**Background**
Cell culture plants and contract laboratories grow cells in 40-layer vessels. One vessel is 333 x 206 x 710 mm, weighs 10 kg empty and about 18 kg full. Its trays are joined by two channels at the corners of one 206 mm side, each ending in a port on top. Two people now turn it by hand, and spill or share out the medium unevenly. They need a hand-worked trolley that carries one vessel and turns it for filling, levelling and draining.

**Goals**
- One operator lays the vessel on its 333 x 710 side for filling, shares the medium evenly between the trays and brings it upright with those shares kept.
- For draining, the ports point at least 25 degrees below level.
- Any vessel, empty or full, stays where the hand leaves it. The hand gives no more than 150 N.
- One push of the foot, from either end, keeps the trolley from rolling.

**Constraints**
- Design payload 25 kg; push handle good for 200 N.
- Parked or travelling, within 850 x 550 mm of floor.
- 45 kg without the vessel, as two people lift it over door sills.
- No electricity or compressed air. All surfaces are wiped with alcohol and hydrogen peroxide.
- The vessel slides to and from an existing docking cart: support 335 mm above the floor, guides 231 mm apart. The cart's stop needs free room in the trolley's front, 29 to 89 mm left of centre as seen from the handle, 128 to 172 mm above the floor.
- 30 a year, at a works cost below 7,000 euros.
- The maker builds stainless equipment, with sheet metal, machining, welding and polishing in house. Suppliers offer castings, forgings, mouldings, printed parts, heat treatment, coatings and catalogue components.

## Design

**What the medium asks for**

Eight litres in 40 trays is 0.2 litre each. With the vessel on its side, the lower corner channel lies under the medium and joins all trays, so their levels even out. Rolling it straight back upright would keep that channel wet while the trays become a stack, and the medium would run to the bottom ones. The channels must come clear first.

So the vessel moves about two axes. A tilt axis across the trolley lifts the channel side by up to 90 degrees. A roll axis along the trolley is then upright, and the vessel swivels about it without spilling from tray to tray. It is then lowered again. A rest at 20 degrees is enough to part the shares: a tray is 14.75 mm high inside, so its share covers 13,600 mm², a wedge √(2 x 13,600 / tan 20°) = 273 mm long. The channel starts about 305 mm from the rear wall. Roll stations at 0, 90, 105 and 120 degrees give upright, on its side, and two draining slopes.

**Tilt axis and handle height**

The cage's back stands 98 mm ahead of the tilt axis, so when tipped it lies 98 mm above it. With the axis at 655 mm it passes 26 mm over a handle whose top is at 727 mm; a finger needs 25. A fixed 900 mm handle would push the axis to 827 mm and the whole load up with it, on a narrow base. A grip that folds, as this one must (see the weak spots), could stand higher, but at 900 mm its lever on the foot plates would grow from 464 to 637 mm, by over a third. I accept the low handle.

Its posts are 30 x 15 x 1.5 tube. If one post took the whole 200 N, its lower end would see 200 x 464 mm = 93 N m, about 100 MPa. The foot plate under it, 20 x 8 mm, is the weaker place. Its screw sits 15 mm outside the post and 45 mm from the post's far edge, so the whole push gives 93 N m x 15 / 45 = 31 N m there, or 145 MPa. A 6 mm plate would see about 260 MPa and pass 304's yield of about 210.

**Two axes that nearly cross**

The roll axis passes 15 mm above the tilt axis. The 25 mm spindle therefore comes within 2.5 mm of the tilt axis, and a through shaft has no room. The head turns on two short 16 mm trunnion pins in plain bushes, each screwed to one wall of the column.

The head is a milled block between two 6 mm cheeks. The block holds two 6805 bearings, 88 mm between centres. With the cage level and free, the front one carries (245 N x 304 + 108 N x 272) / 88 = 1,180 N, against a static rating of roughly 2,600 N. The spindle bends with 73 N m there, or 48 MPa.

**One spring for 10 to 25 kg**

A 25 kg vessel sits 282 mm ahead of the tilt axis and gives 69 N m; with cage and head it is about 95. A counterweight at the deck's rear edge, 233 mm behind the axis, would need 32 kg to take 74 N m of that. That eats the mass limit. A gas spring of 1,000 N, about 1,300 when pushed in, acts at 57 mm and takes the same 74 N m.

One spring cannot fit every weight. With a vessel in place the difference reaches about 23 N m either way. A locking gas spring could hold it, but at 90 degrees its lever is only 16 mm, and 0.5 mm of give there is 1.8 degrees. I use friction instead: disc springs press a phenolic pad on each cheek with 710 N at 62 mm radius. At a friction of 0.3 that is 2 x 710 x 0.3 x 0.062 = 26 N m, and about 30 with the bushes and seals. A screw in each bronze cup sets the force.

**Locks for the working positions**

A sprung 10 mm pin drops into the head's rolled guard at tilts of 0, 20, 40 and 90 degrees. If the gas spring lost its pressure, the pin would carry 95 N m / 0.0705 m = 1,350 N, or 17 MPa in shear. It is hardened 420 steel in a bronze sleeve, since 304 on 304 would gall.

The lever stands inside a fixed grip on the cage, so the hand that lifts also releases. A sheathed wire joins it to a rocker behind the pin. Rods would have to cross both axes. The sheath is clipped on the cage and in the column, with 635 ±10 mm between, and slides through an eye on the head, which keeps the loop away from the stop bolts.

Roll is held by a bought plunger in the rim of a sector of 72 mm radius. Slowly lifting a full cage on its side by the bow under its floor alone takes about 118 N at 0.38 m from the roll axis, or 45 N m. I rate the lock at 50, which puts about 730 N on an 8 mm pin. At the pace that takes 135 N at the side grip, this bow takes 144 N and gives 55 N m, so the lock must be worked out for that before release. A knob close to the plunger would pass about 5 mm from the column's corner and could pinch. This one, turned from 304 and screwed on the plunger's stud, stands a finger's 25 mm outside the column's side. A 44 mm collar covers the 14 mm between its 12 mm stem and the corner. With the cage tipped and rolled, the knob stays 25 mm ahead of the push grip.

**A narrow base and one push for four wheels**

The deck is 670 x 420 mm, with castors 300 mm apart. A swivel castor reaches 85 mm past its pivot, so 550 mm of floor allows a track of about 380 mm at most. That would raise the sideways force that tips the loaded trolley only from about 90 to 120 N. I keep 300 and ask for travel with the cage upright and latched to the deck.

Castors with their own brakes need four pushes. Here one rod under the deck has a pedal at each end and an eccentric at each axle. Springs press rings on the swivel wheels, at any heading, and shoes on the fixed ones. Each spring gives (20 − 1.7) x 8.9 = 160 N; I count on 150. At a friction of 0.3 the four wheels hold 180 N.

**Thirty a year in polished stainless**

The cost aim rules out patterns, moulds and dies: a cast head would spread its pattern or die over 30 pieces a year. Deck, column and cage are laser-cut sheet and sawn tube, TIG welded. Milling is kept for pieces that need bores, tracks or true faces, such as block, sector and clevis. Castors, gas spring, bearings, latches and plunger are catalogue parts. Nearly all metal is 304, which stands alcohol and peroxide; 316 would cost more for no need in the brief. Windows in the hidden walls save mass. The vessel slides on acetal strips at 335 mm, between guides 231 mm apart, and two latched bars hold it.

**Building and servicing**

The wheel brake is built on the bench and drawn up under the base by long screws. The head is built with spindle, sector and gas spring, then set between the column halves. The spring is pinned at its free length with the head at 90 degrees, then jacked up in its slots. Shell and handle close the column; cage, plunger, the wire's cage end and the bars follow. With the handle off, the shell slides back and bares spring, lock and wire. Two hatches reach the friction screws.

**Check against the brief**

- Filling, levelling, return upright: to be tested with medium. The trolley reaches every position, but upright the shares stay apart only if the vessel's channels have raised lips. Even shares also need a level cage: one degree of side slope makes the medium 12 mm deeper at one end of the stack, on a mean of 42. The cross level shows it, but nothing in the model corrects it; how the feet below can do so has to be worked out.
- Draining: met, 30 degrees below level.
- Stays where left: to be tested. The worst case leaves about 7 N m of friction to spare.
- Hand force: to be tested. At the side grip, 25 kg needs (22 + 30) / 0.471 = 110 N to start and about 135 N moving. Lifting by the top bar's bow alone would take about 155 N and pass the roll lock's 50 N m; that bow is for pulling the bar off.
- Foot brake from either end: built in; holding force to be tested.
- Payload 25 kg: to be tested. Spindle, bearings and lock pin hold it by the sums above; the welded cage, head and column still need a proof load.
- Handle, 200 N: met, even with the whole push on one post: about 145 MPa in its foot plate, against a yield of about 210.
- Floor: met, 750 x 420 mm, and about 470 mm wide with both swivel castors turned outward.
- Mass 45 kg: missed. The pieces add up to about 50.5 kg. Deck, underframe and cage must lose 5 kg: their 1.5 mm sheet and tube weigh about 7 + 2.5 + 5.5 = 15 kg, and 1 mm would save a third. The last 0.5 kg, and what the changes below add, must come out of column and head; where all these can be thinner has to be worked out before the proof load.
- No supply: met. Wiping: met only for the stainless steel that a cloth reaches; the painted pedals, the brass wire clamps, the bronze, the rubber and the plastics are to be tested. The level has glass vials in a stainless body, since alcohol can craze acrylic. The column's front slot stays open, and a cloth does not reach everything behind it: a cover that lets the head turn, or another way to wipe there, has to be worked out.
- Docking cart: met, 335 and 231 mm, with a notch for its stop.
- Volume: met, no piece needs a mould or die, and a few take a drilling jig. Cost: not costed; parts and hours must be priced against the 7,000 euros before release. Sheet, tube and catalogue parts serve it.

Weak spots: about 90 N sideways at the top of a tipped, loaded cage lifts two wheels, and with an empty vessel about 75 N. Feet must swing out at both sides before the cage can tip, and in again for parking and travel. For the hand's 150 N at 1.23 m, where the front bar's bow passes highest, with 45 kg of trolley and 10 kg of vessel, they need 2 x 150 x 1.23 / (55 x 9.81) = 0.68 m; they must stand at least 760 mm apart, a tenth more. Pulled toward the handle, the tipped trolley goes over at about 75 N, as I estimate its centre of mass only 0.16 m ahead of the rear wheels, which weighing must confirm. The rear feet must therefore also reach 0.35 m behind that centre, a tenth over 150 x 1.14 / (55 x 9.81) = 0.32 m. The gap over the handle suits a finger, not a hand. A hand needs 100 mm, so the grip must fold below 753 − 100 = 653 mm before the cage can tip. Without a vessel the spring has 48 N m to spare, more than the friction holds, so the empty cage stays latched. A catch that only a vessel pushes aside must keep it so; to change the gas spring at 90 degrees, an empty vessel then goes in first. The sheath's loop still has to be tried on a sample.

Feet, folding grip, catch and mass are missed. How feet and grip bar the tilt until they are set, and how the catch feels the vessel, have to be worked out. The model still lacks all four, and they hold up its release.

design.py (build123d, millimetres) builds the pieces and their assembly, and ends with product, the parts list, where each made piece names the folder of its shop programs. Its other words: bodies: what moves as one, the first standing still; joins: how the copies of a body hold; joints: a tree, each at 0 in the pose drawn; stops: copies that meet at the end of a range; loops: pins that close a linkage; couples: gears, screws, belts and cables; followers: pushed along until they touch; rolls: how it runs on the floor; springs: their two ends; cables: drawn only; order: each copy with the way it comes from, and how far; show: about six seconds of the product at work; along: threaded on before the wire is fixed; carries: the load of its use; yearly: how many are made in a year; spec: the ratings, loads, sizes and flows of such a product; drives: what moves each axis; tools: tool points with their payload. Part 1 of 4:

FILE: design.py
"""Hand-worked trolley that tips and swivels one 40-layer cell culture vessel. Polished 304 stainless steel.

x runs from the deck's rear face (the handle end) to the front, y to the far side, z up from the floor.
"""

from math import acos, atan2, cos, degrees, hypot, radians, sin, tan

from build123d import *


# ---- Stock
SKIN, THIN, TRAY, WALL, STRIP, PLATE, CHEEK = 1, 1.5, 2, 2.5, 3, 5, 6  # sheet thicknesses
BEND_R = {SKIN: 1.5, THIN: 1.5, WALL: 2.5, STRIP: 4, PLATE: 6.5}  # inside radius for each
TUBE_W, TUBE_H, TUBE_WALL, TUBE_R = 30, 15, 1.5, 2
PITCH = {3: 0.5, 4: 0.7, 5: 0.8, 6: 1, 8: 1.25, 10: 1.5, 12: 1.75}
TAP_DRILL = {3: 2.5, 4: 3.3, 5: 4.2, 6: 5, 8: 6.8, 10: 8.5, 12: 10.2}
FINE = 1.5  # pitch of the fine threads
CLEAR = {3: 3.4, 4: 4.5, 5: 5.5, 6: 6.6, 8: 9}
RELIEF_W, RELIEF_DEPTH = 3, 1.2  # behind a turned thread
HEXAGON_BAR = 24
SINK = 2.24  # countersink over thread diameter, ISO 10642
LEAD = 0.5  # lead-in chamfer of bores, spigots and shaft ends
RIVET_HOLE, RIVET_HEAD = 5, 0.8  # blind rivet nuts M3, in tube and thin sheet

# ---- Base
DECK_L, DECK_W, DECK_Z, SKIRT = 670, 420, 240, 112
NOTCH_Y, NOTCH_W, NOTCH_H = 59, 60, 44  # room for the stop of the docking cart
UNDER_DECK = DECK_Z - THIN
RAIL_L, ANGLE_W, ANGLE_T, JACK_BEARER = 660, 30, 4, (10, 16)  # the underframe
BEARER_HOLES = (ANGLE_W + ANGLE_T) / 2  # from the angle's back
CASTOR_X, CASTOR_Y, CASTOR_H = (60, 600), 150, 128
CASTOR_PLATE, CASTOR_HOLES, CASTOR_T = (100, 85), (80, 60), 2.5
LEG_RIVET_D, LEG_RIVET_UP = 8, 32  # on each leg of a fixed castor, over its axle
WHEEL_D, WHEEL_W, WHEEL_HUB, AXLE_D, TRAIL = 100, 30, 40, 10, 35
SWIVEL = -30  # heading of the rear wheels
LEG_L = UNDER_DECK - TUBE_W - CASTOR_H - PLATE
REST_X, REST_L, REST_W, REST_H = 598, 90, 260, 58
REST_Z = DECK_Z + REST_H
PAD_D, PAD_H, PAD_Y, PAD_PROUD = 30, 18, 110, 1  # the pads stand proud of the adjuster, and keep the deck latch taut
REST_BAR = (25, 12)

# ---- Four-wheel brake
# Four springs press the rings and shoes on the tyres with 150 N a wheel. The pedal lifts them off by two eccentrics, whose fall of 4.6
# takes up 1.7 of clearance and follows the tyres' wear; a tappet in each beam sets the clearance again.
ROD_D, ROD_Z, ROD_PAST = 12, 63, 78  # the rod ends ROD_PAST beyond each castor
ROD_BORE = 12  # reamed H7 on the bright rod, h9
BRAKE_SWING = 60
THROW, PAST_TOP = 11, 5  # with the brake off, the eccentrics lie PAST_TOP degrees beyond their highest point
ECCENTRIC_D, ECCENTRIC_L, TAPPET, TAPPET_L, TAPPET_HEAD = 40, 16, 12, 25, 5
ECCENTRIC_Y, ECCENTRIC_Z = THROW * sin(radians(PAST_TOP)), ROD_Z + THROW * cos(radians(PAST_TOP))
CARRIER_Z, CARRIER_TAIL, CARRIER_SCREWS = 104.5, 38, (46, 60)  # underside with the brake off; tail and screws from the rod
BEAM_L, BEAM_W, BEAM_T, BEAM_Z = 176, 30, 8, CARRIER_Z + PLATE
RING_R, RING_WIRE = 56.5, 7
SHOE_D, SHOE_L, SHOE_X, FINGER_IN, FINGER_W = 11, 30, 29, 24.5, 8
GUIDE_Y, GUIDE_D, GUIDE_L, GUIDE_THREAD_L, GUIDE_RECESS, STEM_D, STEM_L = 76, 18, 32, 13, (12, 3.5), 10, 72
BEAM_SPRING_D, BEAM_SPRING_WIRE, BEAM_SPRING_COILS, BEAM_SPRING_L, BEAM_SPRING_FREE = 16.5, 2.5, 14, 55, 75  # 8.9 N/mm
BEAM_SPRING_Z = BEAM_Z + BEAM_T + GUIDE_L
TOWER_TOP = BEAM_SPRING_Z + BEAM_SPRING_L + 1  # the spring bears on the flange of the stem's bush
HANGER_OUT, HANGER_IN, HANGER_W = 55, 36, 50  # from the castor's axis
HANGER_SCREWS = [(x, y) for x in (-41, 23) for y in (-14, 14)]
PEDAL_OUT, TREAD_L, TREAD_H, TREAD_FROM, TREAD_W = 56.5, 33.5, 32, 27, 28
PEDAL_STOP_R, PEDAL_SLOT, PEDAL_STOP_D = 20, 10, 8.6  # the slot's ends meet a head of PEDAL_STOP_D
HUB_D, HUB_L, HUB_SPIGOT, CROSS_PIN = 22, 16, 16, 4

# ---- Push handle
HANDLE_X, HANDLE_Y, HANDLE_LEAN = 85, 180, 45
FOOT_T = 8  # at 6, a foot plate would bend with the whole push on one post
GRIP_X, GRIP_Z, GRIP_D = -15, 712, 30  # the tipped cage passes 26 over the grip; ISO 13854 asks 25 for a finger
KINK_Z = GRIP_Z - (HANDLE_X - GRIP_X) / tan(radians(HANDLE_LEAN))
HANDLE_POST_L = KINK_Z - DECK_Z - FOOT_T
ARM_L = (HANDLE_X - GRIP_X) / sin(radians(HANDLE_LEAN))
ARM_SHORT = 4  # the coped end stops short of the grip's axis, so that it leaves no feather edge
HANDLE_RAIL_Z, FOOT_SCREWS = 591, 60

# ---- Column
COLUMN_REAR, COLUMN_KNEE, COLUMN_FRONT, COLUMN_Z = 101, 183, 289, 686
COLUMN_Y, COLUMN_REAR_Y, SLOT_Y = 150, 90, 37
COLUMN_H = COLUMN_Z - WALL - DECK_Z  # under the top plate
COLUMN_SCREWS = [(115, 50), (268, 50), (268, 122)]
SHELL_SCREW_X, SHELL_SCREW_Z = 279, (272, 472, 672)
SHELL_SHORT = 2  # the shell's edges end behind the column's front, so that the lower stop bolt passes over them
WALL_WINDOWS = [((120, 265), (52, 145)), ((118, 610), (40, 55))]  # lower rear corner and size; they lighten the slot's walls
TRACK_W, TRACK_DEPTH, TRACK_PAST = 6, 0.5, 3  # the ball roller's track in the top; it runs on TRACK_PAST degrees at each end
BOX_REAR, BOX_Z = 31, (413, 530, 574)  # the rocker's cover: underside, foot and head of its slope

# ---- Tilt axis
TILT_X, TILT_Z, TILT_RANGE = 233, 655, 90
TILT_HOLES = (0, 20, 40, TILT_RANGE)  # on its side at 20, the vessel's channels stand clear of the medium; 40 is a rest on the way
HEAD_R, HEAD_Y, NOSE, CHIN = 73, 35, 70, 84  # nose and chin: ahead of and below the axis
INNER_Y = HEAD_Y - CHEEK
DRUM_FROM, DRUM_NARROWS, DRUM_TO, DRUM_EDGE = 42, 170, 230, -12
TRUNNION_D, TRUNNION_BUSH, TRUNNION_SPIGOT, TRUNNION_FLANGE, TRUNNION_FLATS, TRUNNION_SCREWS = 16, 18, 20, 52, 28, 36
HEAD_PLAY = 0.4  # along the axis, on each side
TILT_STOP, TILT_TRACK_W = (5, -42), 17  # a second pair of trunnion pins, in curved slots of the cheeks
TILT_UNDER = 0.2  # where no stop bolt meets the column, these pins stop the head so far under level, within the lock pin's play
BLOCK_REAR, BLOCK_LOW, BLOCK_TOP, BLOCK_LEAD = -28, -10, 40, 1  # from the axis
BLOCK_SIDES = (-INNER_Y, INNER_Y - SKIN)  # it enters the welded fork with play, which a shim then fills
BLOCK_SCREWS, BLOCK_THREAD_L, SECTOR_THREAD_L = [(-21, -2), (22, -2), (46, -2)], 12, 11
GAS_FOOT, GAS_CRANK = (221, 307), (54, -20)  # the crank pin is measured from the axis
GAS_TOP = (TILT_X + GAS_CRANK[0], TILT_Z + GAS_CRANK[1])
GAS_L, GAS_STROKE, GAS_ROD, GAS_TUBE, GAS_BODY, GAS_END, GAS_PIN, GAS_EYE = 407, 80, 10, 22, 133, 24, 8, 8.1
GAS_NECK = 110  # from the upper pin to the tube; at a tilt of 90 this thin extension lies in a groove under the head block
GROOVE_W, GROOVE_DEPTH, GROOVE_END = 16, 3.5, 20  # its round end is centred GROOVE_END ahead of the axis
LUG_REACH, LUG_BASE, LUG_GAP = 14, 32, 11
OVER_LUGS = LUG_GAP + 2 * PLATE  # and over the clevis, which takes the same pin
CLEVIS_W, CLEVIS_L, CLEVIS_FORK, CLEVIS_WEB, CLEVIS_R = 20, 70, 38, 8, 5  # the fork's depth is measured from the top
CLEVIS_SCREWS = (-58, -72)  # from the axis
DOUBLER_Z = (-80, -28)  # the plate on the nose, from the axis
SEAT_X, SEAT_H, SEAT_LEG, SEAT_SCREWS = GAS_FOOT[0] - LUG_REACH, 70, 30, (20, 44)
JACK_LUG, JACK_TRAVEL = 16, 6  # at a tilt of 90 the spring's pins are 403 apart; the seat sinks in its slots until they take the free 407

# ---- Tilt friction brake: disc springs press a pad on each cheek with 710 N. At a friction of 0.3 that is 26 N m, and 30 with bushes and seals.
# Gas spring less weight, with the cage on its side at 0, 20, 40, 60 and 90 degrees: +20, +19, +17, +18, +21 N m with an empty vessel of 10 kg,
# and -22, -17, -7, +4, +23 with 25 kg. So the cage stays where it is let go. At a friction of 0.2 the brake is set to 930 N, and holds 27 N m.
# With no vessel in it, the spring has 48 N m over, which lock pin and deck latch hold. With both open, the hand on the side grip holds it with 40 N;
# let go, the damping keeps it under 20 degrees a second until the pin drops into the next hole.
FRICTION_R, FRICTION_D, FRICTION_L, FRICTION_OUT = 62, 16, 10, 1.5  # the pad stands FRICTION_OUT out of its cup
DISCS, DISC_BORE, DISC_T, STACK_L, STACK_SHIM = 36, 8.2, 0.9, 38, 1  # the stack is 45 long when free, so 0.4 of wear costs it 5 per cent
THRUST_D, THRUST_T, THRUST_ROOM, BRAKE_SCREW_L = 15.8, 3, 3, 20  # with its screw backed off, the plate has THRUST_ROOM behind it
CUP_THREAD, CUP_HEXAGON, CUP_BORE, CUP_HEAD = 24, 27, 16.2, 8
STACK_TOP = FRICTION_L + STACK_SHIM + STACK_L  # from the cheek
CUP_L = STACK_TOP + THRUST_T + THRUST_ROOM - FRICTION_OUT  # of its thread, and of its bore
HATCH_Y, HATCH_WINDOW, HATCH_COVER, HATCH_SCREWS = 106, (24, 74), (34, 100), 88  # a spanner's way to each brake screw, in the column's front

# ---- Tilt lock; its stations are radii from the tilt axis
LOCK_DIP, LOCK_Y, LOCK_TRAVEL = 40, -21, 7.5
LOCK_TIP, SLEEVE_NOSE, BAR_FRONT, BAR_BACK, PISTON_BACK, SLEEVE_FLOOR, SLEEVE_BACK, LOCK_TAIL = 67, 74.5, 77, 97, 105, 135, 139, 155
FORK_BASE = SLEEVE_BACK + 4  # behind its lock nut, which is the pin's inward stop
LOCK_D, LOCK_HOLE, PISTON_D, TAIL_D, TAIL_BORE, SLEEVE_THREAD = 10, 11, 14, 8, 8.5, 20
PISTON_PLAY, TAIL_THREAD_L = 0.05, 21
LOCK_SPRING_D, LOCK_SPRING_WIRE, LOCK_SPRING_COILS, LOCK_SPRING_FREE = 13.2, 1.2, 8, 44
BAR_W, BAR_SCREWS, FORK_L = 40, 28, 32
ROCKER_SHORT, ROCKER_END = 48, (66, 434)
WIRE_STOP_X, WIRE_STOP_W = 140, 16
WIRE_D, CLAMP_PIN, CLAMP_H, CLAMP_WIRE = 1.5, 8, 10, 3  # each end of the wire is pinched in a clamp that swivels, CLAMP_WIRE above its seat
WIRE_ASIDE = PLATE / 2 + CLAMP_WIRE  # from the middle of the rocker, and of the lever
ADJUSTER_OUT = 7  # of its 18 of thread: 3 for the lock nut, 4 for setting

# ---- Roll axis
ROLL_Z, ROLL_RANGE = 670, 120
ROLL_HOLES = (0, 90, 105, ROLL_RANGE)
ROLL_UP = ROLL_Z - TILT_Z
NOSE_X = TILT_X + NOSE
BEARING_BORE, BEARING_OD, BEARING_W, BEARING_INNER, BEARING_LIP = 25, 37, 7, 28.5, 33  # 6805
BEARING_DEPTH = NOSE - BLOCK_REAR - 3
COLLAR_L, NUT_L = 4, 7
OUTER_SPACER, INNER_SPACER = (36, 33), (28, 25.6)  # stock tube, outside and bore
FLANGE_D, FLANGE_T, FLANGE_PCD, SPIGOT_D, ACCESS_D = 70, 10, 52, 25, 12
SPINDLE_PLAY = 0.02  # off the spigot, and off the shaft behind the front bearing
SECTOR_R, SECTOR_HUB, SECTOR_T, SECTOR_SPAN, SECTOR_RECESS = 72, 41, 21, (-12, 132), 9.5
SECTOR_SCREWS, RECESS_D = (30, 150, 210, 330), FLANGE_D + 2  # angles on the flange's circle, behind its access holes
DOWEL_D, DOWEL_L, DOWEL_Y, DOWEL_IN = 4, 16, 23.5, 9  # they locate the sector on the block
ROLL_STOP_R, ROLL_STOP_W, ROLL_STOP_D, ROLL_STOP_DEPTH = 52, 12, 10.2, 5  # the track's ends meet a head of ROLL_STOP_D
PLUNGER_PIN, PLUNGER_HOLE, PLUNGER_TRAVEL, PLUNGER_THREAD, PLUNGER_L = 8, 8.5, 8, 16, 26
PLUNGER_BLOCK, PLUNGER_SCREWS = (20, 25, 46), 30
KNOB_SEAT, KNOB_STUD, KNOB_STEM, KNOB_COLLAR = 8, 10, 12, 44  # height of the plunger's hexagon, length of its M6 stud; two diameters
KNOB_OUT, COLLAR_OUT = 25, 3  # from the column's side; a finger has room behind the knob
ROLLER_AT, ROLLER_H, ROLLER_BALL, ROLLER_AF = (87, 48), 21.5, 15, 22  # y and z from the roll axis
ROLLER_STEM, ROLLER_OUT = 16, 6  # 4 for the lock nut, 2 for setting

# ---- Cage
CAGE_REAR, CAGE_FRONT, CAGE_Z, CAGE_TOP = 331, 686, REST_Z + PAD_H - PAD_PROUD, 978
POCKET_L, POCKET_W = 333, 210  # for 40-layer vessels
CAGE_Y = POCKET_W / 2 + TUBE_H
SIDE_Y = CAGE_Y - TUBE_H / 2  # middle of the side tubes
FLOOR_Z = CAGE_Z + TUBE_H
SILL_Z = FLOOR_Z + TUBE_W
SIDE_POST_X, TOP_RAIL_END = 569, 657
REAR_POST_L, TOP_RAIL_L = CAGE_TOP - TUBE_W / 2 - SILL_Z, TOP_RAIL_END - THIN - CAGE_REAR - TUBE_W / 2  # to the middle of the mitre
BACK_H = 130
TIE_Z = (FLOOR_Z + TUBE_W / 2, 435, ROLL_Z - (BACK_H - TUBE_W) / 2, ROLL_Z + (BACK_H - TUBE_W) / 2, CAGE_TOP - TUBE_W / 2)
FLOOR_TIE_X = (CAGE_REAR + TUBE_W / 2, REST_X)
FLOOR_L = CAGE_FRONT - CAGE_REAR - TUBE_H
SLIDE_Y, SLIDE_W, SLIDE_SCREWS = 88, 24, (-120, 0, 120)
STOP_BOLT_Z, BOSS_L = (538, 715), 20
GUIDE_IN, GUIDE_LAP, GUIDE_NOSE, GUIDE_H, GUIDE_T, GUIDE_LEAD = 231, 19, 11, 20, 4, 4  # the transfer guides; the lead-in slopes at 30 degrees
SILL_NOSE, FLARE_L = 20, (GUIDE_IN - POCKET_W) / 2 / tan(radians(30))  # the sills lead on from the guides to the pocket
SILL_L = CAGE_FRONT - SILL_NOSE - CAGE_REAR - THIN
BAR_DEPTH, TOP_BAR_W, FRONT_BAR_W, BAR_PIN, BAR_PIN_L, BAR_PIN_OUT = 33, 40, 30, 6, 50, 30
SOCKET_D, SOCKET_BORE, SOCKET_DEPTH, SOCKET_L = 8.5, 6.8, 31, 35
BAR_PIN_Y = CAGE_Y - STRIP - BAR_PIN / 2
BOW_SPAN, BOW_H, BOW_D, BOW_R = 100, 30, 10, 15
LIFT_BOW_H = BOW_H + TUBE_H - STRIP  # it hangs from a flat tie, which leaves 32 for the fingers
LIFT_BOW_X = DECK_L + 4  # it passes 26 from the rest box
BUFFER_D, BUFFER_H, BUFFER_STUD, BUFFER_Y = 25, 15, 20, 88  # set on their studs for vessels 705 to 715 high
LEVEL_SCREWS = 44
VESSEL_W, VESSEL_H, TRAYS = 206, 710, 40
PORT_IN, PORT_NECK, PORT_CAP = 17, (15, 12), (18, 20)  # from the vessel's sides; diameter and height
VESSEL_X, VESSEL_Z = CAGE_REAR + TUBE_H + STRIP, FLOOR_Z + TRAY + STRIP
SQUEEZE = 1  # the latches draw the buffers and the front pad so far on to the vessel
STUB_TOP = VESSEL_Z + VESSEL_H - SQUEEZE
FRONT_PAD_T = TOP_RAIL_END + BAR_DEPTH - STRIP - VESSEL_X - POCKET_L + SQUEEZE

# ---- Side grip and release lever, on the cage's far side
# One hand lifts by the grip and squeezes the lever inside it. With the cage on its side, the grip lies on top, over the middle of the track.
SIDE_GRIP_X, SIDE_GRIP_SPAN, SIDE_GRIP_D, SIDE_GRIP_R = 704, 200, 16, 32  # centred on the roll axis
LEVER_X, LEVER_Z, LEVER_L, LEVER_GRIP, LEVER_WIRE, LEVER_SWING, LEVER_STOP_R = 682, 602, 120, 16, 24, 30, 20
LEVER_ARM_H, LEVER_BORE, LEVER_PLAY, WIRE_LUG_H = 42, 5.1, 0.5, 17

# ---- Release sheath, spiral-wound and lined with PTFE: clipped to the cage, led through an eye on the head, and clipped in the column's slot
SHEATH_D, CLIP_SCREW, CLIP_H, CLIP_L = 5, 11.5, 4.8, 14.4
CAGE_CLIP, CAGE_CLIP_DIP, CLIP_EAR = (90, -60), 25, (26, 80)  # y and z from the roll axis; the ear's width, and its reach under that axis
SLOT_CLIP, SLOT_CLIP_DIP = (235, 414), 40  # x and z on the slot's near wall
EYE_Y, EYE_BORE, EYE_WIRE, EYE_ARM = 62, 20, 4, 10  # with the cage on its side, the stop bolts close on either side of the eye

# ---- Toggle latches, along the line of pull from the lever's pivot
LATCH_W, LATCH_T, LATCH_WIRE, LATCH_REACH, LATCH_TAIL = 30, 1.2, 3, 44, 36
LATCH_PIVOT, LATCH_BAIL, LATCH_CRANK, LATCH_SCREWS = 8.4, 7.7, 7, (-12, -25)  # shut, the bail lies 6 degrees past centre
LATCH_OPEN, BAIL_OFF = 130, 160
CATCH_T, CATCH_BACK, CATCH_SCREWS, CATCH_SLOT, CATCH_ON_BAR = 2, 9.5, 14, 3, 8  # its slots set the latch's pull
DECK_LATCH_Z = 291

XP, XN, YP, YN, ZP, ZN = (1, 0, 0), (-1, 0, 0), (0, 1, 0), (0, -1, 0), (0, 0, 1), (0, 0, -1)
SIDES = (-1, 1)  # near, far
UP, DOWN = (Align.CENTER, Align.CENTER, Align.MIN), (Align.CENTER, Align.CENTER, Align.MAX)


def at(x, y, z, up=ZP, along=None):
    """A place whose z axis points `up` and whose x axis points `along`."""
    return Location(Plane((x, y, z), x_dir=along or (YP if abs(up[0]) > 0.9 else XP), z_dir=up))


def polar(radius, angle):
    return radius * cos(radians(angle)), radius * sin(radians(angle))


def folded(outside, t):
    """Section of bent sheet; `outside` runs anticlockwise along its outer face."""
    with BuildSketch() as section:
        with BuildLine():
            FilletPolyline(*outside, radius=BEND_R[t] + t)
            offset(amount=t, side=Side.LEFT)
        make_face()
    return section.sketch


def turned(*outline):
    """A half section of (radius, z) corners, turned about z."""
    with BuildPart() as body:
        with BuildSketch(Plane.XZ):
            Polygon(*outline, align=None)
        revolve(axis=Axis.Z)
    return body.part


def tapped(d, depth):
    """A blind thread at the current places; the drill goes three pitches further."""
    Hole(d / 2, depth)
    Hole(TAP_DRILL[d] / 2, depth + 3 * PITCH[d])


def stop_track(radius, start, swing, width, pin):
    """Centre line of a curved slot that is wider than its pin, and whose ends stop it after `swing` degrees."""
    loose = degrees((width - pin) / 2 / radius)
    return CenterArc((0, 0), radius, start + loose, swing - 2 * loose)


def tube(length, w=TUBE_W, h=TUBE_H, start=0, end=0):
    """Rectangular tube from z = 0 to length; start and end are mitres across its width."""
    with BuildPart() as body:
        with BuildSketch(Plane.XY.offset(-w)):
            RectangleRounded(w, h, TUBE_R)
            RectangleRounded(w - 2 * TUBE_WALL, h - 2 * TUBE_WALL, TUBE_R - TUBE_WALL, mode=Mode.SUBTRACT)
        extrude(amount=length + 2 * w)
        split(bisect_by=Plane((0, 0, 0), z_dir=(-tan(radians(start)), 0, 1)), keep=Keep.TOP)
        split(bisect_by=Plane((0, 0, length), z_dir=(-tan(radians(end)), 0, 1)), keep=Keep.BOTTOM)
    return body.part


def sleeve(outside, bore, length):
    with BuildPart() as body:
        Cylinder(outside / 2, length, align=UP)
        Hole(bore / 2)
    return body.part


def hexagon_plug(d, length, head, across=HEXAGON_BAR):
    """A thread turned on hexagon bar; the head stands on z = 0."""
    crest, root = d / 2, d / 2 - RELIEF_DEPTH
    with BuildPart() as plug:
        with BuildSketch():
            RegularPolygon(across / 2, 6, major_radius=False)
        extrude(amount=head)
        add(turned((0, -length), (root, -length), (crest, RELIEF_DEPTH - length), (crest, -RELIEF_W), (root, -RELIEF_W), (root, 0), (0, 0)))
    return plug.part


def pan(length, width, depth, t):
    """Sheet with four flanges folded down from its top at z = 0; the long ones lap the short ones at the corners."""
    corner = BEND_R[t] + t
    with BuildPart() as body:
        for plane, across, along, lap in ((Plane.YZ, width, length, length), (Plane.XZ, length, width, width - 2 * t - 0.4)):
            with BuildSketch(plane):
                add(folded([(across / 2, -depth), (across / 2, 0), (-across / 2, 0), (-across / 2, -depth)], t))
            extrude(amount=along / 2 - corner, both=True)
            with BuildSketch(plane):
                with Locations(*[(s * (across - t) / 2, -(depth + corner) / 2) for s in SIDES]):
                    Rectangle(t, depth - corner)
            extrude(amount=lap / 2, both=True)
    return body.part


# ================================================================ Base

def make_deck():
    with BuildPart() as deck:
        add(pan(DECK_L, DECK_W, SKIRT, THIN))
        with Locations((DECK_L / 2, NOTCH_Y, -SKIRT)):
            Box(4 * THIN, NOTCH_W, 2 * NOTCH_H, mode=Mode.SUBTRACT)
        with Locations(*[(x - DECK_L / 2, s * y) for x, y in COLUMN_SCREWS for s in SIDES]):
            Hole(CLEAR[8] / 2)
        with Locations((HANDLE_X - DECK_L / 2, 0)), GridLocations(FOOT_SCREWS, 2 * HANDLE_Y, 2, 2):
            Hole(CLEAR[6] / 2)
        with BuildSketch():  # under the rest box
            with Locations((REST_X - DECK_L / 2, 0)):
                RectangleRounded(REST_L - 24, REST_W - 30, 10)
        extrude(amount=-THIN, mode=Mode.SUBTRACT)
    return deck.part


def make_frame_rail():
    return tube(RAIL_L, TUBE_W, TUBE_W)


def make_frame_leg():
    return tube(LEG_L, TUBE_W, TUBE_W)


def make_column_bearer():  # angle across the frame; the column's threads run on through nuts welded under it
    with BuildPart() as bearer:
        with BuildSketch(Plane.XZ):
            Polygon((0, 0), (ANGLE_W, 0), (ANGLE_W, ANGLE_T), (ANGLE_T, ANGLE_T), (ANGLE_T, ANGLE_W), (0, ANGLE_W), align=None)
        extrude(amount=CASTOR_Y - TUBE_W / 2, both=True)
        with Locations(*[(BEARER_HOLES, s * y) for _, y in COLUMN_SCREWS[1:] for s in SIDES]):
            Hole(8 / 2)
    return bearer.part


def make_jack_bearer():  # between the column's bearers, under the gas spring's jack screw
    with BuildPart() as bearer:
        Box(COLUMN_SCREWS[1][0] - COLUMN_SCREWS[0][0] - 2 * BEARER_HOLES, *JACK_BEARER, align=(Align.MIN, Align.CENTER, Align.MAX))
    return bearer.part


def make_handle_backing():
    with BuildPart() as backing:
        with BuildSketch():
            Rectangle(FOOT_SCREWS + 24, 2 * (HANDLE_Y - CASTOR_Y) - TUBE_W)
        extrude(amount=CHEEK)
        with GridLocations(FOOT_SCREWS, 0, 2, 1):
            Hole(6 / 2)
    return backing.part


def make_castor_bar():  # carries two castors, two spring towers and a hanger; -x is its outer side
    with BuildPart() as bar:
        with BuildSketch() as outline:
            with GridLocations(0, 2 * CASTOR_Y, 1, 2):
                Rectangle(*CASTOR_PLATE)
            Rectangle(TUBE_W + 10, 2 * CASTOR_Y)
            with Locations(((HANGER_IN - HANGER_OUT) / 2, 0)):
                Rectangle(HANGER_OUT + HANGER_IN - 8, HANGER_W - 6)
            fillet(outline.vertices(), 5)
            with GridLocations(0, 2 * CASTOR_Y, 1, 2):
                Circle(11, mode=Mode.SUBTRACT)  # drains the leg
            with GridLocations(CASTOR_PLATE[0] + 4, 2 * CASTOR_Y, 2, 2):  # waisted between the castor's screws
                Circle(22, mode=Mode.SUBTRACT)
            with GridLocations(0, 2 * CASTOR_Y + CASTOR_PLATE[1] + 23, 1, 2):
                Circle(30, mode=Mode.SUBTRACT)
        extrude(amount=PLATE)
        with GridLocations(0, 2 * CASTOR_Y, 1, 2), GridLocations(*CASTOR_HOLES, 2, 2):
            Hole(CLEAR[8] / 2)  # the thread is the weld nut's alone
        with GridLocations(0, 2 * GUIDE_Y, 1, 2):
            Hole(GUIDE_D / 2 + 1)
        with Locations(*HANGER_SCREWS):
            Hole(5 / 2)
    return bar.part


def make_rest_box():
    with BuildPart() as box:
        add(pan(REST_L, REST_W, REST_H, THIN))
        Hole(13.5 / 2)
        with GridLocations(0, 2 * PAD_Y, 1, 2):
            Hole(CLEAR[8] / 2)
        with Locations(*[at(SIDE_POST_X - REST_X, -REST_W / 2, DECK_LATCH_Z + s - REST_Z, YN) for s in LATCH_SCREWS]):
            Hole(RIVET_HOLE / 2, 2 * THIN)
    return box.part


def make_rest_bar():  # takes the threads of the pads and the adjuster, and spans the box from end to end
    width, thickness = REST_BAR
    with BuildPart() as bar:
        Box(width, REST_W - 2 * (THIN + BEND_R[THIN]), thickness, align=DOWN)
        Hole(12 / 2)
        with GridLocations(0, 2 * PAD_Y, 1, 2):
            Hole(8 / 2)
    return bar.part


# ================================================================ Four-wheel brake

def make_brake_rod():
    half = (CASTOR_X[1] - CASTOR_X[0]) / 2
    with BuildPart() as rod:
        Cylinder(ROD_D / 2, 2 * (half + ROD_PAST))
        chamfer(rod.edges().filter_by(GeomType.CIRCLE), 2 * LEAD)
        with Locations(*[at(0, 0, s * z, XP) for z in (half, half + PEDAL_OUT + PLATE + HUB_L / 2) for s in SIDES]):
            Hole(CROSS_PIN / 2)
    return rod.part


def make_brake_eccentric():  # its bore lies THROW toward -x; the cross pin stays clear of the tappet's path
    with BuildPart() as eccentric:
        Cylinder(ECCENTRIC_D / 2, ECCENTRIC_L)
        with Locations((-THROW, 0)):
            Hole(ROD_BORE / 2)
        chamfer(eccentric.edges().filter_by(GeomType.CIRCLE), LEAD)
        with Locations(at(-THROW, 0, 0, YP)):
            Hole(CROSS_PIN / 2)
    return eccentric.part


def make_brake_beam():  # the guides float on their screws until they run free, and are then tightened
    with BuildPart() as beam:
        Box(BEAM_W, BEAM_L, BEAM_T, align=UP)
        Hole(TAPPET / 2)
        with Locations(*[(0, s * y) for y in CARRIER_SCREWS for s in SIDES]):
            Hole(6 / 2)
        with Locations(*[at(0, s * GUIDE_Y, 0, ZN) for s in SIDES]):
            CounterBoreHole(CLEAR[6] / 2, GUIDE_RECESS[0] / 2, GUIDE_RECESS[1])
    return beam.part


def make_tappet():  # its faced head rides on the eccentric; screwed in, it lowers the beam by up to 5 for worn tyres
    return hexagon_plug(TAPPET, TAPPET_L, TAPPET_HEAD)


def make_beam_guide():  # bright bar, h9; its two bushes, 75 apart, take the twist of a ring that bears to one side
    body, stem, top = GUIDE_D / 2, STEM_D / 2 - 0.02, GUIDE_L + STEM_L
    with BuildPart() as guide:
        add(turned((0, 0), (body, 0), (body, GUIDE_L - LEAD), (body - LEAD, GUIDE_L), (stem, GUIDE_L), (stem, top - 2 * LEAD), (stem - 2 * LEAD, top), (0, top)))
        with Locations(at(0, 0, 0, ZN)):
            tapped(6, GUIDE_THREAD_L)
    return guide.part


def make_beam_spring():
    return sleeve(BEAM_SPRING_D, BEAM_SPRING_D - 2 * BEAM_SPRING_WIRE, BEAM_SPRING_L)


def make_spring_tower():
    return tube(TOWER_TOP - CASTOR_H - PLATE, TUBE_W, TUBE_W)


def make_tower_cap():
    with BuildPart() as cap:
        with BuildSketch():
            RectangleRounded(TUBE_W, TUBE_W, TUBE_R)
        extrude(amount=PLATE)
        Hole(STEM_D / 2 + 1)
    return cap.part


TAIL_END, TAIL_NECK = CARRIER_TAIL - CASTOR_Y, BEAM_L / 2 - CASTOR_Y  # a carrier's origin is on its castor's axis, its tail toward -y
TAIL_SCREWS = [(0, y - CASTOR_Y) for y in CARRIER_SCREWS]


def make_ring_carrier():  # its horns carry the ring; with two screws out, it lifts off over the wheel and bares the castor's screws
    outer, flare = RING_R + 10, TAIL_NECK - 20
    with BuildPart() as carrier:
        with BuildSketch():
            Circle(outer)
            Polygon((-BEAM_W / 2, flare), (-BEAM_W / 2, TAIL_END), (BEAM_W / 2, TAIL_END), (BEAM_W / 2, flare), polar(outer, -45), polar(outer, 225), align=None)
            Circle(RING_R - RING_WIRE / 2, mode=Mode.SUBTRACT)
            Rectangle(2 * RING_R + RING_WIRE, CASTOR_Y, align=(Align.CENTER, Align.MAX), mode=Mode.INTERSECT)
        extrude(amount=PLATE)
        with Locations(*TAIL_SCREWS):
            Hole(CLEAR[6] / 2)
    return carrier.part


def make_brake_ring():  # meets the tread of a swivel castor at any heading
    with BuildPart() as ring:
        Torus(RING_R, RING_WIRE / 2)
    return ring.part


def make_shoe_carrier():  # its fingers pass before and behind the legs of a fixed castor
    tip, root, outer = SHOE_L / 2 + 3, -WHEEL_HUB / 2 - 8, FINGER_IN + FINGER_W
    with BuildPart() as carrier:
        with BuildSketch():
            Polygon((0, TAIL_END), (BEAM_W / 2, TAIL_END), (BEAM_W / 2, TAIL_NECK), (outer, root - 10), (outer, tip),
                    (FINGER_IN, tip), (FINGER_IN, root + 4), (FINGER_IN - 4, root), (0, root - 10), align=None)
            mirror(about=Plane.YZ)
        extrude(amount=PLATE)
        with Locations(*TAIL_SCREWS):
            Hole(CLEAR[6] / 2)
    return carrier.part


def make_brake_shoe():
    with BuildPart() as shoe:
        Cylinder(SHOE_D / 2, SHOE_L)
    return shoe.part


def make_rod_hanger():  # origin on the rod, at the outer face; it straddles the beam, with a bush each side of the eccentric
    top, span, below = CASTOR_H - ROD_Z, HANGER_OUT + HANGER_IN, 16
    with BuildPart() as hanger:
        with BuildSketch(Plane.XZ):
            add(folded([(span, -below), (span, top), (0, top), (0, -below)], STRIP))
        extrude(amount=HANGER_W / 2, both=True)
        fillet(hanger.edges().filter_by(Axis.X).group_by(Axis.Z)[0], 6)
        with Locations(at(0, 0, 0, XN)):
            Hole(14 / 2)
        with Locations(at(0, 0, PEDAL_STOP_R, XN)):
            Hole(5 / 2, 2 * STRIP)
        with Locations(*[(HANGER_OUT + x, y, top) for x, y in HANGER_SCREWS]):
            Hole(CLEAR[5] / 2, 2 * STRIP)
    return hanger.part


def make_brake_pedal():  # a see-saw on XY, its two treads folded toward +z; each lies level at one end of the swing
    lean, flat = BRAKE_SWING / 2, TREAD_H - BEND_R[PLATE] - PLATE
    reach, turn = TREAD_FROM + TREAD_W, Rot(0, 0, -lean)
    track = stop_track(PEDAL_STOP_R, 90 - lean, BRAKE_SWING, PEDAL_SLOT, PEDAL_STOP_D)
    with BuildPart() as pedal:
        with BuildSketch():
            with Locations(turn):
                Polygon((0, -14), (reach, flat - 11), (reach, flat), (TREAD_FROM - 6, flat), (TREAD_FROM - 6, TREAD_H),
                        (-TREAD_H * tan(radians(lean)), TREAD_H), (0, 0), align=None)
            mirror(about=Plane.YZ)
            Circle(14.5)
            SlotArc(track, PEDAL_SLOT, mode=Mode.SUBTRACT)
        extrude(amount=PLATE)
        with BuildSketch(Plane(turn * Plane.YZ.offset(TREAD_FROM).location)):
            add(folded([(flat - 2, 0), (TREAD_H, 0), (TREAD_H, TREAD_L)], PLATE))
        mirror(extrude(amount=TREAD_W), about=Plane.YZ)
        Hole(HUB_SPIGOT / 2)
    return pedal.part


def make_pedal_hub():  # its spigot centres the pedal
    bore, spigot = ROD_BORE / 2, HUB_SPIGOT / 2 - 0.02
    with BuildPart() as hub:
        add(turned((bore + LEAD, -PLATE), (spigot - LEAD, -PLATE), (spigot, LEAD - PLATE), (spigot, 0), (HUB_D / 2, 0), (HUB_D / 2, HUB_L), (bore, HUB_L), (bore, LEAD - PLATE)))
        with Locations(at(0, 0, HUB_L / 2, XP)):
            Hole(CROSS_PIN / 2)
    return hub.part


# ================================================================ Push handle

def make_handle_foot():
    with BuildPart() as foot:
        with BuildSketch():
            SlotCenterToCenter(FOOT_SCREWS, 20)
        extrude(amount=FOOT_T)
        with GridLocations(FOOT_SCREWS, 0, 2, 1):
            Hole(CLEAR[6] / 2)
        Hole(6 / 2)  # vents the post
    return foot.part


def make_handle_post():
    return tube(HANDLE_POST_L, end=HANDLE_LEAN / 2)


def make_handle_arm():
    with BuildPart() as arm:
        add(tube(ARM_L - ARM_SHORT, start=-HANDLE_LEAN / 2))
        with Locations(at(0, 0, ARM_L, YP)):
            Hole(GRIP_D / 2)
    return arm.part


def make_handle_rail():
    return tube(2 * HANDLE_Y - TUBE_H)


def make_handle_grip():
    return sleeve(GRIP_D, GRIP_D - 2 * TUBE_WALL, 2 * HANDLE_Y + TUBE_H - 2 * THIN)


def make_grip_cap():
    with BuildPart() as cap:
        Cylinder(GRIP_D / 2, THIN, align=UP)
    return cap.part


# ================================================================ Column; origins on the deck, under the tilt axis

def on_lock(radius, aside=0):
    """x and z of a point on the lock pin's line, or `aside` below it."""
    out, below = polar(radius, 180 + LOCK_DIP), polar(aside, 270 + LOCK_DIP)
    return TILT_X + out[0] + below[0], TILT_Z + out[1] + below[1]


FORK_AT, ROCKER_AT = on_lock(FORK_BASE + FORK_L), on_lock(FORK_BASE + FORK_L, ROCKER_SHORT)
BAR_SCREWS_AT = [on_lock((BAR_FRONT + BAR_BACK) / 2, s * BAR_SCREWS / 2) for s in SIDES]
FRICTION_AT = on_lock(FRICTION_R)  # beside the lock's bar, which ties the walls together against the pads
TRUNNIONS_AT = [(TILT_X, TILT_Z), (TILT_X + TILT_STOP[0], TILT_Z + TILT_STOP[1])]  # pivot and stop
SEAT_SCREWS_AT = [(SEAT_X - SEAT_SCREWS[0], GAS_FOOT[1] + s * SEAT_SCREWS[1] / 2) for s in SIDES]
WIRE_AT = (LOCK_Y + WIRE_ASIDE, ROCKER_END[1])  # y and z of the wire in the column
SLOT_CLIP_TAIL = polar(CLIP_SCREW, -90 - SLOT_CLIP_DIP)  # from the sheath to the clip's screw
HALF_Y, HALF_REAR, RETURN_X = COLUMN_Y - SKIN, COLUMN_REAR + 2 * SKIN, COLUMN_FRONT - 24
SHELL_FAR = [(COLUMN_FRONT, COLUMN_Y), (COLUMN_KNEE, COLUMN_Y), (COLUMN_REAR, COLUMN_REAR_Y)]
SHELL_OUTLINE = SHELL_FAR + [(x, -y) for x, y in reversed(SHELL_FAR)]
BOX_OUTLINE = [(COLUMN_REAR, BOX_Z[2]), (BOX_REAR + BOX_Z[2] - BOX_Z[1], BOX_Z[2]), (BOX_REAR, BOX_Z[1]), (BOX_REAR, BOX_Z[0]), (COLUMN_REAR, BOX_Z[0])]


def in_plan(points):
    return [(x - TILT_X, y) for x, y in points]


def in_side_view(points):
    return [(x - TILT_X, z - DECK_Z) for x, z in points]


def wall_holes(points, d, y=SLOT_Y):
    with Locations(*[at(x, y, z, YP) for x, z in in_side_view(points)]):
        Hole(d / 2, 2 * WALL)


def make_far_column_half():
    with BuildPart() as half:
        with BuildSketch():
            add(folded(in_plan([(HALF_REAR, SLOT_Y), (COLUMN_FRONT, SLOT_Y), (COLUMN_FRONT, HALF_Y), (RETURN_X, HALF_Y)]), WALL))
        extrude(amount=COLUMN_H)
        wall_holes(TRUNNIONS_AT, TRUNNION_SPIGOT + 1)
        wall_holes([(x + s * TRUNNION_SCREWS / 2, z) for x, z in TRUNNIONS_AT for s in SIDES], CLEAR[6])
        wall_holes(BAR_SCREWS_AT, CLEAR[6])
        wall_holes([FRICTION_AT], CUP_THREAD + 1)
        with BuildSketch(Plane.XZ.offset(-SLOT_Y)):
            with Locations(*in_side_view(SEAT_SCREWS_AT)):
                SlotCenterPoint((0, -JACK_TRAVEL / 2), (0, 0), CLEAR[5])
            for corner, size in WALL_WINDOWS:
                with Locations(*in_side_view([corner])):
                    RectangleRounded(*size, 15, align=(Align.MIN, Align.MIN))
        extrude(amount=2 * WALL, both=True, mode=Mode.SUBTRACT)
        wall_holes([(GAS_FOOT[0], GAS_FOOT[1] - JACK_TRAVEL / 2)], 20)  # the way in for the gas spring's pin
        wall_holes([(SHELL_SCREW_X, z) for z in SHELL_SCREW_Z], 4, HALF_Y)
        with BuildSketch(Plane.YZ.offset(COLUMN_FRONT - TILT_X)):  # behind the brake's hatch
            with Locations((HATCH_Y, FRICTION_AT[1] - DECK_Z)):
                RectangleRounded(*HATCH_WINDOW, 4)
                with GridLocations(0, HATCH_SCREWS, 1, 2):
                    Circle(4 / 2)
        extrude(amount=-WALL, mode=Mode.SUBTRACT)
    return half.part


def make_near_column_half():  # also carries the rocker, the wire's stop and the sheath's clip
    with BuildPart() as half:
        add(mirror(make_far_column_half(), about=Plane.XZ, mode=Mode.PRIVATE))
        wall_holes([ROCKER_AT, (WIRE_STOP_X, WIRE_AT[1])], CLEAR[5], -SLOT_Y)
        wall_holes([(SLOT_CLIP[0] + SLOT_CLIP_TAIL[0], SLOT_CLIP[1] + SLOT_CLIP_TAIL[1])], 5, -SLOT_Y)
    return half.part


def make_brake_hatch():
    with BuildPart() as hatch:
        with BuildSketch():
            RectangleRounded(*HATCH_COVER, 4)
        extrude(amount=SKIN)
        with GridLocations(0, HATCH_SCREWS, 1, 2):
            Hole(CLEAR[4] / 2)
    return hatch.part


def gusset(rear, width):
    """Outline of a plate that fills a column half from x = rear on; its corners clear the bends."""
    front, inner, outer, off = COLUMN_FRONT - WALL, SLOT_Y + WALL, HALF_Y - WALL, 2 * WALL
    with BuildSketch() as outline:
        Polygon(*in_plan([(rear, inner), (front - off, inner), (front, inner + off), (front, outer - off), (front - off, outer),
                          (RETURN_X, outer), (rear, inner + width)]), align=None)
    return outline.sketch


def make_column_foot():
    with BuildPart() as foot:
        extrude(gusset(HALF_REAR, 20), amount=PLATE / 2, both=True)
        with BuildSketch() as window:
            Polygon(*in_plan([(146, 53), (254, 53), (254, 124), (146, 66)]), align=None)
            fillet(window.vertices(), 5)
        extrude(amount=PLATE, both=True, mode=Mode.SUBTRACT)
        with Locations(*in_plan(COLUMN_SCREWS)):
            Hole(CLEAR[8] / 2)
    return foot.part


def make_column_gusset():
    with BuildPart() as plate:
        extrude(gusset(166, 32), amount=WALL / 2, both=True)
        with Locations(*in_plan([(250, 88)])):
            Hole(25)
    return plate.part


def make_column_shell():
    with BuildPart() as shell:
        with BuildSketch():
            add(folded(in_plan(SHELL_OUTLINE), SKIN))
        extrude(amount=COLUMN_H)
        split(bisect_by=Plane.YZ.offset(COLUMN_FRONT - SHELL_SHORT - TILT_X), keep=Keep.BOTTOM)
        with BuildSketch(Plane.YZ.offset(COLUMN_REAR - TILT_X)):  # the rocker's window
            with Locations((0, (BOX_Z[0] + BOX_Z[2]) / 2 - DECK_Z)):
                RectangleRounded(2 * SLOT_Y - 6, BOX_Z[2] - BOX_Z[0] - 6, 10)
        extrude(amount=2 * SKIN, both=True, mode=Mode.SUBTRACT)
        for s in SIDES:
            wall_holes([(SHELL_SCREW_X, z) for z in SHELL_SCREW_Z], CLEAR[4], s * COLUMN_Y)
    return shell.part


TRACK_R, TRACK_FROM = hypot(*ROLLER_AT), 90 + degrees(atan2(ROLLER_AT[1], ROLLER_AT[0])) - TRACK_PAST  # about the upright roll axis


def make_column_top():  # the ball roller runs on it
    track = CenterArc((-ROLL_UP, 0), TRACK_R, TRACK_FROM, ROLL_RANGE + 2 * TRACK_PAST)
    with BuildPart() as top:
        with BuildSketch() as outline:
            Polygon(*in_plan(SHELL_OUTLINE), align=None)
            fillet(outline.vertices(), BEND_R[SKIN] + SKIN)
            RectangleRounded(2 * (HEAD_R - 4), 2 * SLOT_Y, 1.5, mode=Mode.SUBTRACT)
        extrude(amount=WALL)
        with BuildSketch(Plane.XY.offset(WALL)):
            SlotArc(track, TRACK_W)
        extrude(amount=-TRACK_DEPTH, mode=Mode.SUBTRACT)
    return top.part


def make_box_wrap():
    with BuildPart() as wrap:
        with BuildSketch(Plane.XZ):
            add(folded(in_side_view(BOX_OUTLINE), SKIN))
        extrude(amount=SLOT_Y - SKIN, both=True)
    return wrap.part

def make_box_side():
    with BuildPart() as side:
        with BuildSketch(Plane.XZ) as outline:
            Polygon(*in_side_view(BOX_OUTLINE), align=None)
            fillet([v for v in outline.vertices() if v.X < COLUMN_REAR - TILT_X - 1], BEND_R[SKIN] + SKIN)
        extrude(amount=SKIN / 2, both=True)
    return side.part


def make_spring_seat():  # origin on the web's front face
    with BuildPart() as seat:
        with BuildSketch():
            add(folded([(-SEAT_LEG, -SLOT_Y), (0, -SLOT_Y), (0, SLOT_Y), (-SEAT_LEG, SLOT_Y)], STRIP))
        extrude(amount=SEAT_H / 2, both=True)
        with Locations(*[at(x - SEAT_X, 0, z - GAS_FOOT[1], YP) for x, z in SEAT_SCREWS_AT]):
            Hole(5 / 2)
    return seat.part


def make_spring_lug():  # origin on the pin; its foot lies toward -x
    with BuildPart() as lug:
        with BuildSketch(Plane.XZ):
            with BuildLine():
                nose = CenterArc((0, 0), 10, -55, 110)
                Polyline(nose @ 1, (-LUG_REACH + 4, LUG_BASE / 2), (-LUG_REACH, LUG_BASE / 2), (-LUG_REACH, -LUG_BASE / 2), (-LUG_REACH + 4, -LUG_BASE / 2), nose @ 0)
            make_face()
        extrude(amount=PLATE / 2, both=True)
        with Locations(at(0, 0, 0, YP)):
            Hole(GAS_EYE / 2)
    return lug.part


def make_jack_lug():  # under the seat's lugs, in the line of the spring's thrust
    with BuildPart() as lug:
        Box(JACK_LUG, JACK_LUG, JACK_LUG, align=DOWN)
        Hole(8 / 2)
    return lug.part


def from_axis(points):
    return [(x - TILT_X, z - TILT_Z) for x, z in points]


def make_trunnion_pad():  # on XY, origin on the tilt axis; doubles the column's wall round both pins, the friction cup and the lock's bar
    wide, high = TRUNNION_FLANGE / 2 + 2, TRUNNION_FLATS / 2 + 3
    with BuildPart() as pad:
        with BuildSketch() as outline:
            Polygon((wide, high), (-wide, high), *from_axis([on_lock(BAR_BACK, s * (BAR_SCREWS / 2 + 8)) for s in SIDES]),
                    (-wide, TILT_STOP[1] - high), (TILT_STOP[0] + wide, TILT_STOP[1] - high), (TILT_STOP[0] + wide, TILT_STOP[1] + high), align=None)
            fillet(outline.vertices(), 6)
        extrude(amount=PLATE)
        with Locations(*from_axis(TRUNNIONS_AT)):
            Hole(TRUNNION_SPIGOT / 2)
            with GridLocations(TRUNNION_SCREWS, 0, 2, 1):
                Hole(5 / 2)
        with Locations(*from_axis([FRICTION_AT])):
            Hole(CUP_THREAD / 2)
        with Locations(*from_axis(BAR_SCREWS_AT)):
            Hole(CLEAR[6] / 2)
    return pad.part


TRUNNION_Y = SLOT_Y + WALL + PLATE  # the pad's outer face
TRUNNION_STEPS = (INNER_Y + 2 * HEAD_PLAY - TRUNNION_Y, HEAD_Y + 1 + HEAD_PLAY - TRUNNION_Y)  # tip, and shoulder behind the bush's flange


def make_trunnion_pin():  # the spigot centres it in the pad; on the pivots, the shoulder locates the head
    tip, shoulder = TRUNNION_STEPS
    journal, spigot, flange = TRUNNION_D / 2 - 0.025, TRUNNION_SPIGOT / 2 - 0.015, TRUNNION_FLANGE / 2
    with BuildPart() as pin:
        add(turned((0, tip), (journal - 0.8, tip), (journal, tip + 0.8), (journal, shoulder), (spigot - 0.3, shoulder), (spigot, shoulder + 0.3), (spigot, 0),
                   (flange, 0), (flange, PLATE - 0.5), (flange - 0.5, PLATE), (0, PLATE)))
        Box(2 * TRUNNION_FLANGE, TRUNNION_FLATS, -4 * tip, mode=Mode.INTERSECT)
        with GridLocations(TRUNNION_SCREWS, 0, 2, 1):
            Hole(CLEAR[5] / 2)
    return pin.part


# ================================================================ Tilt lock and friction brake; the lock's z runs outward from the tilt axis

def make_lock_bar():  # spans the column's slot along y
    with BuildPart() as bar:
        Box(BAR_W, 2 * SLOT_Y, BAR_BACK - BAR_FRONT)
        with Locations((0, LOCK_Y)):
            Hole(SLEEVE_THREAD / 2)
        with Locations(*[at(t * BAR_SCREWS / 2, s * SLOT_Y, 0, (0, s, 0)) for s in SIDES for t in SIDES]):
            tapped(6, 12)
    return bar.part


def make_lock_sleeve():  # origin on the hexagon's seat
    nose, floor, back = (r - BAR_BACK for r in (SLEEVE_NOSE, SLEEVE_FLOOR, SLEEVE_BACK))
    with BuildPart() as body:
        add(hexagon_plug(SLEEVE_THREAD, -nose, back))
        with Locations((0, 0, nose)):
            Cylinder(PISTON_D / 2, floor - nose, align=UP, mode=Mode.SUBTRACT)
        Hole(TAIL_BORE / 2)
    return body.part


def make_lock_pin():  # origin at its tip; nose and piston are hardened and ground; the shoulder inside the spring limits its travel
    piston, back, stop, tail = (r - LOCK_TIP for r in (SLEEVE_NOSE, PISTON_BACK, SLEEVE_FLOOR - LOCK_TRAVEL, LOCK_TAIL))
    nose, slide = LOCK_D / 2, (PISTON_D - PISTON_PLAY) / 2
    return turned((0, 0), (nose - 1, 0), (nose, 1), (nose, piston), (slide - 0.5, piston), (slide, piston + 0.5), (slide, back),
                  (nose, back), (nose, stop), (TAIL_D / 2, stop), (TAIL_D / 2, tail - 0.9), (TAIL_D / 2 - 0.9, tail), (0, tail))


def make_lock_spring():
    return sleeve(LOCK_SPRING_D, LOCK_SPRING_D - 2 * LOCK_SPRING_WIRE, SLEEVE_FLOOR - PISTON_BACK)


def make_friction_cup():  # locked in its pad once; the brake screw in its head sets the stack by 120 N a turn, up to 930 N
    with BuildPart() as cup:
        add(hexagon_plug(CUP_THREAD, CUP_L, CUP_HEAD, CUP_HEXAGON))
        with Locations(at(0, 0, -CUP_L, ZN)):
            Hole(CUP_BORE / 2, CUP_L)
        Hole(8 / 2)
    return cup.part


def make_thrust_plate():  # between the brake screw and the stack
    with BuildPart() as plate:
        Cylinder(THRUST_D / 2, THRUST_T, align=UP)
    return plate.part


def make_friction_pad():
    with BuildPart() as pad:
        Cylinder(FRICTION_D / 2, FRICTION_L, align=UP)
    return pad.part


ROCKER_TAIL = (ROCKER_END[0] - ROCKER_AT[0], ROCKER_END[1] - ROCKER_AT[1])


def make_rocker():  # origin on its pivot; the forked arm draws the pin, the long one takes the wire
    with BuildPart() as rocker:
        with BuildSketch(Plane.XZ):
            Circle(13)
            with Locations(Rot(0, 0, degrees(atan2(ROCKER_TAIL[1], ROCKER_TAIL[0])))):
                Polygon((0, -12), (hypot(*ROCKER_TAIL), -8), (hypot(*ROCKER_TAIL), 8), (0, 12), align=None)
            with Locations(ROCKER_TAIL):
                Circle(9)
            with Locations(Rot(0, 0, LOCK_DIP)):
                Rectangle(22, ROCKER_SHORT + 8, align=(Align.CENTER, Align.MIN))
                with Locations((0, ROCKER_SHORT + 8)):
                    SlotCenterToCenter(20, 8.3, rotation=90, mode=Mode.SUBTRACT)
        extrude(amount=PLATE / 2, both=True)
        with Locations(at(0, 0, 0, YP)):
            Hole(10 / 2)
        with Locations(at(ROCKER_TAIL[0], 0, ROCKER_TAIL[1], YP)):
            Hole(CLAMP_PIN / 2)
    return rocker.part


POST_SHOULDER = SLOT_Y + LOCK_Y - PLATE / 2 - 1.15  # behind the flange of the rocker's bush
POST_GROOVE = POST_SHOULDER + PLATE + 1.3
POST_D, POST_THREAD_L, CLIP_D, CLIP_W = 18, 7, 6, 0.75  # the groove is that of DIN 6799


def make_rocker_post():
    journal, end = 4 - 0.025, POST_GROOVE + 3
    with BuildPart() as post:
        add(turned((0, 0), (POST_D / 2, 0), (POST_D / 2, POST_SHOULDER), (journal, POST_SHOULDER), (journal, POST_GROOVE), (CLIP_D / 2, POST_GROOVE),
                   (CLIP_D / 2, POST_GROOVE + CLIP_W), (journal, POST_GROOVE + CLIP_W), (journal, end - 0.5), (journal - 0.5, end), (0, end)))
        tapped(5, POST_THREAD_L)
    return post.part


def make_wire_stop():
    reach = SLOT_Y + WIRE_AT[0]
    with BuildPart() as stop:
        Box(WIRE_STOP_W, WIRE_STOP_W, reach + 9, align=UP)
        tapped(5, POST_THREAD_L)
        with Locations(at(0, 0, reach, XP)):
            Hole(6 / 2)
    return stop.part


# ================================================================ Head; origins on the tilt axis

def head_cheek(side):
    radius, angle = hypot(*TILT_STOP), degrees(atan2(TILT_STOP[1], TILT_STOP[0]))
    track = stop_track(radius, angle - TILT_RANGE, TILT_RANGE + TILT_UNDER, TILT_TRACK_W, TRUNNION_D)
    with BuildPart() as cheek:
        with BuildSketch(Plane.XZ):
            with BuildLine():
                start = degrees(atan2(BLOCK_TOP, (HEAD_R**2 - BLOCK_TOP**2) ** 0.5))
                back = CenterArc((0, 0), HEAD_R, start, DRUM_TO - start)
                Polyline(back @ 1, (NOSE, -CHIN), (NOSE, BLOCK_TOP), back @ 0)
            make_face()
            SlotArc(track, TILT_TRACK_W, mode=Mode.SUBTRACT)
        extrude(amount=CHEEK / 2, both=True)
        with Locations(at(0, 0, 0, YP)):
            Hole(TRUNNION_BUSH / 2)
        with Locations(*[at(x, side * CHEEK / 2, z, (0, side, 0)) for x, z in BLOCK_SCREWS]):
            CounterSinkHole(CLEAR[6] / 2, SINK * 6 / 2, counter_sink_angle=90)
    return cheek.part


def make_near_cheek():
    return head_cheek(-1)


def make_far_cheek():
    return head_cheek(1)


def make_head_drum():  # guard and lock sector in one; its tail is cut back for the gas spring
    with BuildPart() as drum:
        for start, end, edge in ((DRUM_FROM, DRUM_NARROWS, INNER_Y), (DRUM_NARROWS, DRUM_TO, DRUM_EDGE)):
            with BuildSketch(Plane.XY.rotated((0, -start, 0))):
                Polygon((HEAD_R - PLATE, -INNER_Y), (HEAD_R, -INNER_Y), (HEAD_R, edge), (HEAD_R - PLATE, edge), align=None)
            revolve(axis=Axis((0, 0, 0), YN), revolution_arc=end - start)
        for tilt in TILT_HOLES:
            x, z = polar(HEAD_R, 180 + LOCK_DIP - tilt)
            with Locations(at(x, LOCK_Y, z, (x, 0, z), YP)):
                Hole(LOCK_HOLE / 2, 2 * PLATE)
    return drum.part


def make_nose_plate():
    with BuildPart() as plate:
        Box(CHEEK, 2 * INNER_Y, CHIN + BLOCK_LOW - 1, align=DOWN)
        with Locations(*[at(0, 0, z - BLOCK_LOW, XP) for z in CLEVIS_SCREWS]):
            Hole(CLEAR[6] / 2)
    return plate.part


def make_nose_doubler():  # on the nose, under the sector; the clevis's screws pass through both
    low, top = DOUBLER_Z
    with BuildPart() as doubler:
        with BuildSketch(Plane.YZ):
            with Locations((0, (low + top) / 2)):
                RectangleRounded(2 * INNER_Y, top - low, 4)
            with Locations((0, low)):  # the arm that carries the sheath's eye
                RectangleRounded(EYE_Y - EYE_BORE / 2 - EYE_WIRE, EYE_ARM, 2, align=(Align.MIN, Align.MIN))
            with Locations(*[(0, z) for z in CLEVIS_SCREWS]):
                Circle(CLEAR[6] / 2, mode=Mode.SUBTRACT)
        extrude(amount=CHEEK)
    return doubler.part


def make_crank_clevis():  # origin on the gas spring's pin; pinned to it on the bench, it goes in from below and bears on block and nose plate
    half = CLEVIS_W / 2
    with BuildPart() as clevis:
        with Locations((0, 0, half)):
            Box(CLEVIS_W, OVER_LUGS, CLEVIS_L, align=DOWN)
        with Locations((half - CLEVIS_WEB, 0, half)):
            Box(CLEVIS_W, LUG_GAP, CLEVIS_L, align=(Align.MAX, Align.CENTER, Align.MAX), mode=Mode.SUBTRACT)
        with BuildSketch(Plane.YZ):
            with Locations((0, half)):
                RectangleRounded(LUG_GAP, 2 * CLEVIS_FORK, CLEVIS_R)
        extrude(amount=half, mode=Mode.SUBTRACT)
        with Locations(at(0, 0, 0, YP)):
            Hole(GAS_EYE / 2)
        with Locations(*[at(half, 0, z - GAS_CRANK[1], XP) for z in CLEVIS_SCREWS]):
            Hole(6 / 2)
    return clevis.part


SECTOR_SCREWS_AT = [polar(FLANGE_PCD / 2, angle) for angle in SECTOR_SCREWS]  # y and z from the roll axis
DOWELS_AT = [(s * DOWEL_Y, 0) for s in SIDES]
